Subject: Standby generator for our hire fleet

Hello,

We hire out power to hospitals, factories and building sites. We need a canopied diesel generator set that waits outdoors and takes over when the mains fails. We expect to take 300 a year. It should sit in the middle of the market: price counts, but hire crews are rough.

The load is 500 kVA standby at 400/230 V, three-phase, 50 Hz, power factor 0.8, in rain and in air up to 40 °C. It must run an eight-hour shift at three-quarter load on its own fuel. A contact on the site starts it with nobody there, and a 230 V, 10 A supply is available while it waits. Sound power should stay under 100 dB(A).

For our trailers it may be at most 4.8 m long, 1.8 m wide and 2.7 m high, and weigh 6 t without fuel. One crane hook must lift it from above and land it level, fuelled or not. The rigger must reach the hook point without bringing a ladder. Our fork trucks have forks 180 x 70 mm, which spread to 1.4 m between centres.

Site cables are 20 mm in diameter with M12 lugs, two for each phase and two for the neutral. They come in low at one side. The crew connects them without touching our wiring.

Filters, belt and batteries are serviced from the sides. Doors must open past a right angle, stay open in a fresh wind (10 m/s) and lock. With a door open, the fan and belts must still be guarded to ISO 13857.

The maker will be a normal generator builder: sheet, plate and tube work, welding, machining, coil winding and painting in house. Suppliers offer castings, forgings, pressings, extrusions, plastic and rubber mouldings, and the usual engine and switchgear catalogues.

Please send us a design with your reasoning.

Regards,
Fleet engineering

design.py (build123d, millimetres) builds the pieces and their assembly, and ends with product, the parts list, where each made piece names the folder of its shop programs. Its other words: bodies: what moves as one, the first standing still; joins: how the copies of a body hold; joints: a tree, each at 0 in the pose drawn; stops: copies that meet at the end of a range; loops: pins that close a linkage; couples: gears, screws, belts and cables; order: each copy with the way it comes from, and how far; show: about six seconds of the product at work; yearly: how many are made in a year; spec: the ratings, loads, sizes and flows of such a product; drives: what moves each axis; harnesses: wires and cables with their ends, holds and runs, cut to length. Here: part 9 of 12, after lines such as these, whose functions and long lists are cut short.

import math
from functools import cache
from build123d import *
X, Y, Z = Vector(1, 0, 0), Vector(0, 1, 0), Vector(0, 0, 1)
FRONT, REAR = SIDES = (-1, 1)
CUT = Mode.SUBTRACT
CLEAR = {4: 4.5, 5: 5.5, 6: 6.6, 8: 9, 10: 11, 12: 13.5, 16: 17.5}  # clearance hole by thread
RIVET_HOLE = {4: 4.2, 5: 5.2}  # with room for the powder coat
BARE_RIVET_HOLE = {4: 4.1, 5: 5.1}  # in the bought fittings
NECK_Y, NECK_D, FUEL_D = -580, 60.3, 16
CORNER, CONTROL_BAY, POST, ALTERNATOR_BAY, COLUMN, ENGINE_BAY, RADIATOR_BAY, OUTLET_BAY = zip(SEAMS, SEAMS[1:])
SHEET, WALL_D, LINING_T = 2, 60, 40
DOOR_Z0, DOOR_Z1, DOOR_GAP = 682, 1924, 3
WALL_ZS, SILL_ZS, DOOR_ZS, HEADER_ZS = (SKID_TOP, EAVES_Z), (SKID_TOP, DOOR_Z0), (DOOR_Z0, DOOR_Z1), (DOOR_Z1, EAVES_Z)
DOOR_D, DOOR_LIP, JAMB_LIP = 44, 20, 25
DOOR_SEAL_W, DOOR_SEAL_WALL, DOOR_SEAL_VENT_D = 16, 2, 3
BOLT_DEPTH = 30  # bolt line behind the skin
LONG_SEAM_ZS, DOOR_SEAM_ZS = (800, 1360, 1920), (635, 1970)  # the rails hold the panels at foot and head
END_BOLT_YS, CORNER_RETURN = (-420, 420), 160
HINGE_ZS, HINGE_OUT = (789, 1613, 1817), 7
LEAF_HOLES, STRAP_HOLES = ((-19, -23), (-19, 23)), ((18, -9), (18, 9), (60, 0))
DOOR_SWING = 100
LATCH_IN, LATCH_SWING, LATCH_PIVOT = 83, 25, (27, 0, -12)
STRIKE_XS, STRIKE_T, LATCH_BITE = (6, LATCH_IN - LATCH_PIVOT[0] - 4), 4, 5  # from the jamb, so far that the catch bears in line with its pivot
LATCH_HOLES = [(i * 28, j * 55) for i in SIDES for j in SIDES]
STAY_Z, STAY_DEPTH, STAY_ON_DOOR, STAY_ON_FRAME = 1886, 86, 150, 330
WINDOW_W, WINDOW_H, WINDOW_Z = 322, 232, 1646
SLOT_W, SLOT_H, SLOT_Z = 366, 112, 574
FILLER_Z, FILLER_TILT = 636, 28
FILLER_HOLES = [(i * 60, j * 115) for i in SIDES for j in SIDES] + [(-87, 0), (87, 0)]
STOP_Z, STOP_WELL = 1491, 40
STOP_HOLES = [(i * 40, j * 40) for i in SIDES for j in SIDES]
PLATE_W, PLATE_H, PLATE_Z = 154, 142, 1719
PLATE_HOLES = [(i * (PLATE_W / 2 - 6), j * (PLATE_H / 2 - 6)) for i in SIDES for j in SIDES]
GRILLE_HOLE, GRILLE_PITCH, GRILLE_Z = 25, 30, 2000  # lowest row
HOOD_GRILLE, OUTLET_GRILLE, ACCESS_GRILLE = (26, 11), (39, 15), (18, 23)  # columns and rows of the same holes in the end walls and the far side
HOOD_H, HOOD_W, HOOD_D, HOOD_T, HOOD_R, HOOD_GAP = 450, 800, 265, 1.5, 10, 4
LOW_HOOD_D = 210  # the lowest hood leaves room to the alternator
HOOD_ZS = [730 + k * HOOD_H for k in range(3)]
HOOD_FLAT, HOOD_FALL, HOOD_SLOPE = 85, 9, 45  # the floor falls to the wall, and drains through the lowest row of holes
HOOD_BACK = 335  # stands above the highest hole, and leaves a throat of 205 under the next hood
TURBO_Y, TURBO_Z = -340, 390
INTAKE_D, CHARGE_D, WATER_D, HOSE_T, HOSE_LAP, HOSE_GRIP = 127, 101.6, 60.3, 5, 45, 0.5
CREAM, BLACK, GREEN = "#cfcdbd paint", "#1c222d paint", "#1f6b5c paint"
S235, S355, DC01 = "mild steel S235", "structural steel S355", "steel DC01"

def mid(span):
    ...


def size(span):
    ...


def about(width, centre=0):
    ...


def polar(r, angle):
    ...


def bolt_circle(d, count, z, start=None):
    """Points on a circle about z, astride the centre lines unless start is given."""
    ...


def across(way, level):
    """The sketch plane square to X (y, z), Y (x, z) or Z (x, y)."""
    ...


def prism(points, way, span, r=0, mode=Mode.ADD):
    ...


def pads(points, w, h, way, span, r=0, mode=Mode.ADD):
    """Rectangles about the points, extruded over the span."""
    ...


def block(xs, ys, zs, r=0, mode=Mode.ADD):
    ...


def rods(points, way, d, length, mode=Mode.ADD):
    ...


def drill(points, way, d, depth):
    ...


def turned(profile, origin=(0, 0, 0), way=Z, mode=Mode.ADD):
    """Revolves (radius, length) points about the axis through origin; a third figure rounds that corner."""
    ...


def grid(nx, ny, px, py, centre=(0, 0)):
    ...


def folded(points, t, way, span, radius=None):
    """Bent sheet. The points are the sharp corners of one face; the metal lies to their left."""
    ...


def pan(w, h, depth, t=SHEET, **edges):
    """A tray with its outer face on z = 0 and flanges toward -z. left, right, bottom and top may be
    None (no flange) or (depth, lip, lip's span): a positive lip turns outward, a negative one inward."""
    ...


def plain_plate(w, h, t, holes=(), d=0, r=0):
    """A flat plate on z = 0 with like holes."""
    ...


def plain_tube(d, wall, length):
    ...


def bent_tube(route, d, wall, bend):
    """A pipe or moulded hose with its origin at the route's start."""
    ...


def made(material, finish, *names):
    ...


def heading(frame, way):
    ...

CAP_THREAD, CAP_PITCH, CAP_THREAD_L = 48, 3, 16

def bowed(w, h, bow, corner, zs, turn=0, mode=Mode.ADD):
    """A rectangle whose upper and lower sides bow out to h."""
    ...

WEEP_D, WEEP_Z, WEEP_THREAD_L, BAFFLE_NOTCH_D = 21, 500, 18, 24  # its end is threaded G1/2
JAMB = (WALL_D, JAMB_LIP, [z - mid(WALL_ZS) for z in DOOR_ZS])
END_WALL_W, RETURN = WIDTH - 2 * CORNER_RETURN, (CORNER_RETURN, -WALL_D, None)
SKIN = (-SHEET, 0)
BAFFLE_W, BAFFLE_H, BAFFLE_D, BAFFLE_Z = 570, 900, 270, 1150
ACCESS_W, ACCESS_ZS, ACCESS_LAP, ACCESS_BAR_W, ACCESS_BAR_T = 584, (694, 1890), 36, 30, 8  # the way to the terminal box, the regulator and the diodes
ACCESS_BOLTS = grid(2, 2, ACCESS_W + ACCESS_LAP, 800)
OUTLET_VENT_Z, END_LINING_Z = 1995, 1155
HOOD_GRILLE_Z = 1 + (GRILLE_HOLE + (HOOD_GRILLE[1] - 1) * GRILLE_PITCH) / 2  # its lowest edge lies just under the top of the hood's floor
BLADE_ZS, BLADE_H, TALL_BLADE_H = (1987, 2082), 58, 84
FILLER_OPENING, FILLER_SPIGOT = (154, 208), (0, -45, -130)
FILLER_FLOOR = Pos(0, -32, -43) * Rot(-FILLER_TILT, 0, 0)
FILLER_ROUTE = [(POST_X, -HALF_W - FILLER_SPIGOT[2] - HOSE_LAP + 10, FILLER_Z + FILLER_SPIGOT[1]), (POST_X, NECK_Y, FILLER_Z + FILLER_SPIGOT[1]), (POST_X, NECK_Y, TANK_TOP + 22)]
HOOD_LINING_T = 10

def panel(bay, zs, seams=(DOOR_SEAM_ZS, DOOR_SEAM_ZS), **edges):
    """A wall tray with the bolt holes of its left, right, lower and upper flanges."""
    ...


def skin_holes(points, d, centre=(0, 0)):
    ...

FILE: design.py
def punch_grille(columns, rows, levels, span=SKIN):
    """Fields of square holes about these heights."""
    with Locations(*[(0, y, mid(span)) for y in levels]), GridLocations(GRILLE_PITCH, GRILLE_PITCH, columns, rows):
        Box(GRILLE_HOLE, GRILLE_HOLE, 2 * SHEET, mode=CUT)


def hinge_holes(bay, hand):
    """For the hinges of a door on this hand of the panel."""
    skin_holes([(hand * (size(bay) / 2 + u), z + v - mid(WALL_ZS)) for z in HINGE_ZS for u, v in LEAF_HOLES], RIVET_HOLE[5])


def corner_holes(bay, hand):
    drill([(hand * (size(bay) / 2 - BOLT_DEPTH), z - mid(WALL_ZS), -CORNER_RETURN) for z in LONG_SEAM_ZS], Z, CLEAR[8], SHEET)


def make_front_corner_post():
    with BuildPart() as post:
        panel(CORNER, WALL_ZS, (None, DOOR_SEAM_ZS), left=RETURN, right=JAMB)
        corner_holes(CORNER, -1)
        hinge_holes(CORNER, 1)
    return post.part


def make_rear_corner_post():
    with BuildPart() as post:
        panel(CORNER, WALL_ZS, (LONG_SEAM_ZS, None), right=RETURN)
        corner_holes(CORNER, 1)
    return post.part


def make_front_post():
    filler, button, plate = ((0, z - mid(WALL_ZS)) for z in (FILLER_Z, STOP_Z, PLATE_Z))
    with BuildPart() as post:
        panel(POST, WALL_ZS, left=JAMB, right=JAMB)
        hinge_holes(POST, 1)
        pads([filler], FILLER_OPENING[0] + 1, FILLER_OPENING[1] + 1, Z, SKIN, 12, CUT)
        skin_holes(FILLER_HOLES, RIVET_HOLE[5], filler)
        skin_holes([button], 87)
        skin_holes(STOP_HOLES, RIVET_HOLE[5], button)
        skin_holes(PLATE_HOLES, RIVET_HOLE[4], plate)
    return post.part


def make_rear_post():
    with BuildPart() as post:
        panel(POST, WALL_ZS, (DOOR_SEAM_ZS, LONG_SEAM_ZS), left=JAMB)
        hinge_holes(POST, -1)
    return post.part


def door_lip(bay):
    return WALL_D, JAMB_LIP, about(size(bay) - 2 * JAMB_LIP - 1)


def sill(bay):
    with BuildPart() as part:
        panel(bay, SILL_ZS, top=door_lip(bay))
    return part.part


def make_control_sill():
    with BuildPart() as part:
        add(sill(CONTROL_BAY))
        with BuildSketch():
            with Locations((0, SLOT_Z - mid(SILL_ZS))):
                SlotOverall(SLOT_W, SLOT_H)
        extrude(amount=-SHEET, mode=CUT)
    return part.part


def make_alternator_sill():
    return sill(ALTERNATOR_BAY)


def make_engine_sill():
    return sill(ENGINE_BAY)


def make_cable_flap():
    with BuildPart() as flap:
        block(about(SLOT_W + 40), about(SLOT_H + 40), (-3, 0), 20)
        block(about(SLOT_W - 40), about(2), (-3, 0), mode=CUT)
        pads(grid(5, 1, 65, 0), 2, SLOT_H - 30, Z, (-3, 0), mode=CUT)
    return flap.part


def header(bay, columns=0, rows=0):
    with BuildPart() as part:
        panel(bay, HEADER_ZS, bottom=door_lip(bay))
        if columns:
            centre = (0, GRILLE_Z + (rows - 1) * GRILLE_PITCH / 2 - mid(HEADER_ZS))
            pads(grid(columns, rows, GRILLE_PITCH, GRILLE_PITCH, centre), GRILLE_HOLE, GRILLE_HOLE, Z, SKIN, mode=CUT)
    return part.part


def make_control_header():
    return header(CONTROL_BAY)


def make_alternator_header():
    return header(ALTERNATOR_BAY, 19, 6)


def make_engine_header():
    return header(ENGINE_BAY, 21, 7)


def rain_blade(bay, high):
    with BuildPart() as blade:
        folded([(high + 8, -52), (high, -20), (0, -8)], SHEET, X, about(size(bay) - 2 * SHEET))
    return blade.part


def make_alternator_blade():
    return rain_blade(ALTERNATOR_BAY, BLADE_H)


def make_engine_blade():
    return rain_blade(ENGINE_BAY, BLADE_H)


def make_tall_engine_blade():
    return rain_blade(ENGINE_BAY, TALL_BLADE_H)


@cache
def make_front_radiator_panel():
    with BuildPart() as part:
        panel(RADIATOR_BAY, WALL_ZS, (DOOR_SEAM_ZS, LONG_SEAM_ZS), left=JAMB)
        hinge_holes(RADIATOR_BAY, -1)
    return part.part


def make_outlet_panel():
    with BuildPart() as part:  # on the far side it stands on its head
        panel(OUTLET_BAY, WALL_ZS, (LONG_SEAM_ZS, None), right=RETURN)
        corner_holes(OUTLET_BAY, 1)
    return part.part


def other_hand(piece):
    with BuildPart() as part:
        mirror(piece, Plane.YZ)
    return part.part


def make_rear_radiator_panel():
    return other_hand(make_front_radiator_panel())


def make_rear_inlet_panel():
    centre = (0, mid(ACCESS_ZS) - mid(WALL_ZS))
    with BuildPart() as part:
        panel(CONTROL_BAY, WALL_ZS, (LONG_SEAM_ZS, LONG_SEAM_ZS))
        pads([centre], ACCESS_W, size(ACCESS_ZS), Z, SKIN, 6, CUT)
        skin_holes(ACCESS_BOLTS, CLEAR[8], centre)
    return part.part


def make_access_frame_bar():
    return plain_plate(ACCESS_BAR_W, size(ACCESS_ZS), ACCESS_BAR_T, [(0, y) for x, y in ACCESS_BOLTS if x > 0], 8)  # tapped M8


def make_access_cover():
    with BuildPart() as cover:
        add(plain_plate(ACCESS_W + 2 * ACCESS_LAP, size(ACCESS_ZS) + 2 * ACCESS_LAP, SHEET, ACCESS_BOLTS, CLEAR[8], 12))
        punch_grille(*ACCESS_GRILLE, [BAFFLE_Z - mid(ACCESS_ZS)], (0, SHEET))
    return cover.part


def make_inlet_baffle():
    half = BAFFLE_W / 2
    with BuildPart() as baffle:
        folded([(half, 0), (half, -BAFFLE_D), (-half, -BAFFLE_D), (-half, 0)], SHEET, Y, about(BAFFLE_H))
    return baffle.part


def end_wall():
    pan(END_WALL_W, size(WALL_ZS), WALL_D)
    drill([(-END_WALL_W / 2, z - mid(WALL_ZS), -BOLT_DEPTH) for z in LONG_SEAM_ZS], X, CLEAR[8], END_WALL_W)
    drill([(y, -size(WALL_ZS) / 2, -BOLT_DEPTH) for y in END_BOLT_YS], Y, CLEAR[8], size(WALL_ZS))


def make_inlet_end_wall():
    with BuildPart() as part:
        end_wall()
        punch_grille(*HOOD_GRILLE, [z + HOOD_GRILLE_Z - mid(WALL_ZS) for z in HOOD_ZS])
    return part.part


def make_outlet_end_wall():
    with BuildPart() as part:
        end_wall()
        punch_grille(*OUTLET_GRILLE, [OUTLET_VENT_Z - mid(WALL_ZS)])
        skin_holes([(TURBO_Y, WEEP_Z - mid(WALL_ZS))], WEEP_D + 8)
    return part.part


def hood_line(depth):
    """The underside of a hood's floor, slope and back: height, depth."""
    knee = HOOD_FALL + (depth - HOOD_FLAT) * math.tan(math.radians(HOOD_SLOPE))
    return [(0, -SHEET - HOOD_T * HOOD_FALL / (HOOD_FLAT - SHEET)), (HOOD_FALL, -HOOD_FLAT), (knee, -depth), (HOOD_BACK, -depth)]


def hood(depth):
    with BuildPart() as part:
        folded(hood_line(depth), HOOD_T, X, about(HOOD_W), HOOD_R)
    return part.part


def make_inlet_hood():
    return hood(HOOD_D)


def make_low_inlet_hood():
    return hood(LOW_HOOD_D)


def make_hood_cheek():
    top, teeth = HOOD_H - HOOD_GAP, []
    for k, depth in enumerate((LOW_HOOD_D, HOOD_D, HOOD_D)):  # a tooth closes the end of each hood
        teeth += [(k * HOOD_H + h, d) for h, d in (*hood_line(depth)[1:3], (top, -depth), (top, -HOOD_FLAT))]
    with BuildPart() as part:
        prism([(0, -SHEET), *teeth[:-1], (teeth[-1][0], -SHEET)], Z, about(HOOD_T))
    return part.part


def make_hood_lining():
    with BuildPart() as part:  # laid under the slope and up the back, where the air from the hood below turns
        folded(hood_line(HOOD_D)[:0:-1], HOOD_LINING_T, X, about(HOOD_W), HOOD_R + HOOD_T)
    return part.part


def make_rating_plate():
    return plain_plate(PLATE_W, PLATE_H, SHEET, PLATE_HOLES, BARE_RIVET_HOLE[4], 4)


def make_stop_dish():
    with BuildPart() as dish:
        bowed(108, 112, 5, 16, (0, 3), 90)
        rods([(0, 0, 0)], -Z, 86, STOP_WELL + SHEET - 1)
        turned([(0, 3), (42, 3), (39, 0.5 - STOP_WELL), (11.2, 0.5 - STOP_WELL), (11.2, -50), (0, -50)], mode=CUT)
        drill(STOP_HOLES, Z, BARE_RIVET_HOLE[5], 3)
    return dish.part


def make_stop_legend():
    return plain_tube(64, 20.8, 0.5)


def make_filler_dish():
    w, h = FILLER_OPENING
    slope, out = math.tan(math.radians(FILLER_TILT)), heading(FILLER_FLOOR, Z)
    _, y0, z0 = FILLER_FLOOR.position

    def well(wall):
        with BuildPart(mode=Mode.PRIVATE) as room:
            block(about(w - 2 * wall), about(h - 2 * wall), (wall - 93, 3), 14 - wall)
            prism([(-h, z0 + (h + y0) * slope + wall - 3), (h, z0 - (h - y0) * slope + wall - 3), (h, -300), (-h, -300)], X, about(2 * w), mode=CUT)
        return room.part

    with BuildPart() as dish:
        bowed(248, 192, 8, 16, (0, 3), 90)
        add(well(0))
        rods([FILLER_SPIGOT], Z, NECK_D, 110)
        add(well(3), mode=CUT)
        rods([FILLER_FLOOR.position - out * 2], out, CAP_THREAD, 20)
        drill([FILLER_FLOOR.position + out * 18], -out, 40, 45)
        drill([FILLER_SPIGOT], Z, NECK_D - 8, 72)
        drill(FILLER_HOLES, Z, BARE_RIVET_HOLE[5], 3)
    return dish.part


def make_fuel_cap():
    with BuildPart() as cap:
        turned([(CAP_THREAD / 2, 4), (33, 4), (33, 21), (28, 27), (11, 28), (11, 30), (0, 30), (0, 18), (CAP_THREAD / 2, 18)])
        drill(bolt_circle(70, 12, 4), Z, 8, 24)
        block(about(12), about(2), (24, 30), mode=CUT)
    return cap.part


def make_filler_hose():
    return bent_tube(FILLER_ROUTE, NECK_D + 2 * HOSE_T, HOSE_T + HOSE_GRIP, 80)


# ================================================================ Doors, hinges, latches and stays
made(DC01, CREAM, "Control door", "Front alternator door", "Front engine door", "Rear alternator door", "Rear engine door", "Door stiffener")
made(S235, CREAM, "Door stay bracket", "Frame stay bracket", "Latch strike")
made(S235, "zinc steel", "Door stay")
made("acrylic", "clear", "Window pane")
made("rubber EPDM", "black rubber", "Window gasket")
DOORS = {"control": (FRONT, CONTROL_BAY, 1), "front alternator": (FRONT, ALTERNATOR_BAY, 1), "front engine": (FRONT, ENGINE_BAY, -1),
         "rear alternator": (REAR, ALTERNATOR_BAY, 1), "rear engine": (REAR, ENGINE_BAY, -1)}  # side, opening, way along x from hinge to latch
STAY_T, STAY_PIN, STAY_BRACKET_T = 3, 8, 4
STAY_W, STAY_NOTCH_L, STAY_NOTCH_ANGLE = 22, 11, 105


def stay_reach(angle):
    """Between the stay's two pins, with the door open by this angle."""
    return (Vector(STAY_ON_DOOR, STAY_DEPTH + HINGE_OUT).rotate(Axis.Z, -angle) - Vector(STAY_ON_FRAME, STAY_DEPTH + HINGE_OUT)).length


@cache
def door_leaf(bay):
    """Hinged at its left."""
    w, h = size(bay) - 2 * DOOR_GAP, size(DOOR_ZS) - 2 * DOOR_GAP
    upright, level = (DOOR_D, -DOOR_LIP, None), (DOOR_D, -DOOR_LIP, about(w - 2 * (DOOR_D + 16)))  # the level lips stop short of the punch
    latch = (size(bay) / 2 - LATCH_IN, 0)
    with BuildPart() as door:
        pan(w, h, DOOR_D, left=upright, right=upright, bottom=level, top=level)
        skin_holes([(u - size(bay) / 2, z + v - mid(DOOR_ZS)) for z in HINGE_ZS for u, v in STRAP_HOLES], RIVET_HOLE[5])
        pads([(latch[0] - 2.5, 0)], 79, 92, Z, SKIN, 6, CUT)
        skin_holes(LATCH_HOLES, RIVET_HOLE[4], latch)
    return door.part


def make_control_door():
    with BuildPart() as door:
        add(door_leaf(CONTROL_BAY))
        pads([(0, WINDOW_Z - mid(DOOR_ZS))], WINDOW_W, WINDOW_H, Z, SKIN, 18, CUT)
    return door.part


def make_front_alternator_door():
    return door_leaf(ALTERNATOR_BAY)


def make_front_engine_door():
    return other_hand(door_leaf(ENGINE_BAY))


def make_rear_alternator_door():
    return other_hand(door_leaf(ALTERNATOR_BAY))


def make_rear_engine_door():
    return door_leaf(ENGINE_BAY)


def make_door_stiffener():
    with BuildPart() as stiffener:
        folded([(58, 0), (38, 0), (38, -30), (-38, -30), (-38, 0), (-58, 0)], SHEET, X, about(480))
    return stiffener.part


def make_window_pane():
    return plain_plate(WINDOW_W + 30, WINDOW_H + 30, 4, r=28)


def frame_strip(w, h, wide, t, r):
    with BuildPart() as strip:
        block(about(w + 2 * wide), about(h + 2 * wide), (0, t), r + wide)
        block(about(w), about(h), (0, t), r, CUT)
    return strip.part


def make_window_gasket():
    return frame_strip(WINDOW_W, WINDOW_H, 14, 2, 18)


def make_door_seal(bay):
    w, h, t, skin = size(bay) - 46, size(DOOR_ZS) - 46, WALL_D - SHEET - DOOR_D, DOOR_SEAL_WALL
    with BuildPart() as seal:  # a hollow bulb, vented below, so that a hand can shut the door on it
        add(frame_strip(w, h, DOOR_SEAL_W, t, 4))
        add(Pos(0, 0, skin) * frame_strip(w + 2 * skin, h + 2 * skin, DOOR_SEAL_W - 2 * skin, t - 2 * skin, 4 + skin), mode=CUT)
        drill([(0, -h / 2 - DOOR_SEAL_W, t / 2)], Y, DOOR_SEAL_VENT_D, skin)
    return seal.part


def make_hinge_leaf():
    with BuildPart() as leaf:
        block((-31, -7), about(74), (0, 3), 4)
        for y in (-37, 20.2):
            block((-12, 0), (y, y + 16.8), (0, 3))
            rods([(0, y, HINGE_OUT)], Y, 12, 16.8)
        rods([(0, -37, HINGE_OUT)], Y, 6, 74)
        drill(LEAF_HOLES, Z, BARE_RIVET_HOLE[5], 3)
    return leaf.part


def make_hinge_strap():
    half = [(0, 20), (28, 22), (66, 12), (76, 3)]
    with BuildPart() as strap:
        prism([(7, 20)] + half[1:] + [(x, -y) for x, y in half[:0:-1]] + [(7, -20)], Z, (0, 3), 2)
        block((0, 12), about(40), (0.5, 3))
        rods([(0, -20, HINGE_OUT)], Y, 12, 40)
        drill([(0, -20, HINGE_OUT)], Y, 6.1, 40)
        drill(STRAP_HOLES, Z, BARE_RIVET_HOLE[5], 3)
    return strap.part


def make_latch_dish():
    x, _, z = LATCH_PIVOT
    with BuildPart() as dish:
        prism([(51, -62), (51, 62), (-48, 62), (-77, 0), (-48, -62)], Z, (0, 2), 16)
        block(about(73), about(91), (-26, 0), 6)
        block(about(70), about(88), (-24, 2), 4.5, CUT)
        block((x - 10, x + 3), about(21), (-26, -24), mode=CUT)
        drill([(x, -45, z)], Y, 6.1, 90)
        drill(LATCH_HOLES, Z, BARE_RIVET_HOLE[4], 2)
    return dish.part


def make_latch_key_cap():
    with BuildPart() as cap:
        with BuildSketch(across(Z, 2)):
            with Locations((-52, 0)):
                SlotOverall(46, 30, rotation=90)
        extrude(amount=5)
        fillet(cap.edges().group_by(Axis.Z)[-1], 3)
    return cap.part


def make_latch_paddle():
    x, _, z = LATCH_PIVOT
    catch, tip = -WALL_D - STRIKE_T - 0.3, LATCH_IN - STRIKE_XS[1] + LATCH_BITE
    with BuildPart() as paddle:
        block((-24, x + 3), about(84), (-2, 1), 4)
        rods([(x, -44.8, z)], Y, 6, 89.6)
        block(about(6, x), about(70), (z, 0))
        prism([(x - 3, z), (x + 3, z), (x + 3, catch), (tip, catch), (tip, catch - 1), (tip - 7, catch - 12), (x - 3, catch - 12)], Y, about(20))  # catch
    return paddle.part


def make_latch_strike():
    with BuildPart() as strike:
        block(STRIKE_XS, about(50), (-STRIKE_T, 0), 4)
    return strike.part


def stay_bracket(reach, leg):
    with BuildPart() as bracket:
        folded([(leg, 0), (0, 0), (0, -reach - 12)] if leg > 0 else [(STAY_BRACKET_T, -reach - 12), (STAY_BRACKET_T, 0), (leg, 0)], STAY_BRACKET_T, X, about(30))
        drill([(0, 0, -reach)], Y, 6, STAY_BRACKET_T)  # tapped M6
    return bracket.part


def make_door_stay_bracket():
    return stay_bracket(STAY_DEPTH - SHEET, -26)


def make_frame_stay_bracket():
    return stay_bracket(STAY_DEPTH - WALL_D, 32)


def make_door_stay():
    near, far = min(stay_reach(a) for a in range(DOOR_SWING)) - 2, stay_reach(DOOR_SWING) - 0.1
    notch = Vector(polar(STAY_NOTCH_L, STAY_NOTCH_ANGLE))
    with BuildPart() as stay:  # pushed aside at the slot's end, it hooks its notch over the pin and holds the door open
        with BuildSketch():
            SlotCenterPoint((far / 2, 0), (far + 2, 0), STAY_W)
            with Locations(X * far + notch):
                Circle(STAY_W / 2 + 1)
            Circle(STAY_PIN / 2 + 0.1, mode=CUT)
            SlotCenterPoint((mid((near, far)), 0), (far, 0), STAY_PIN + 0.2, mode=CUT)
            SlotCenterPoint(X * far + notch / 2, X * far + notch, STAY_PIN + 0.2, mode=CUT)
        extrude(amount=STAY_T)
    return stay.part


def make_stay_screw():
    with BuildPart() as screw:
        turned([(0, -8), (3, -8), (3, 0), (STAY_PIN / 2, 0), (STAY_PIN / 2, STAY_T + 0.4), (6.5, STAY_T + 0.4), (6.5, 9), (0, 9)])
        with BuildSketch(across(Z, 9)):
            RegularPolygon(2, 6, major_radius=False)
        extrude(amount=-3, mode=CUT)
    return screw.part
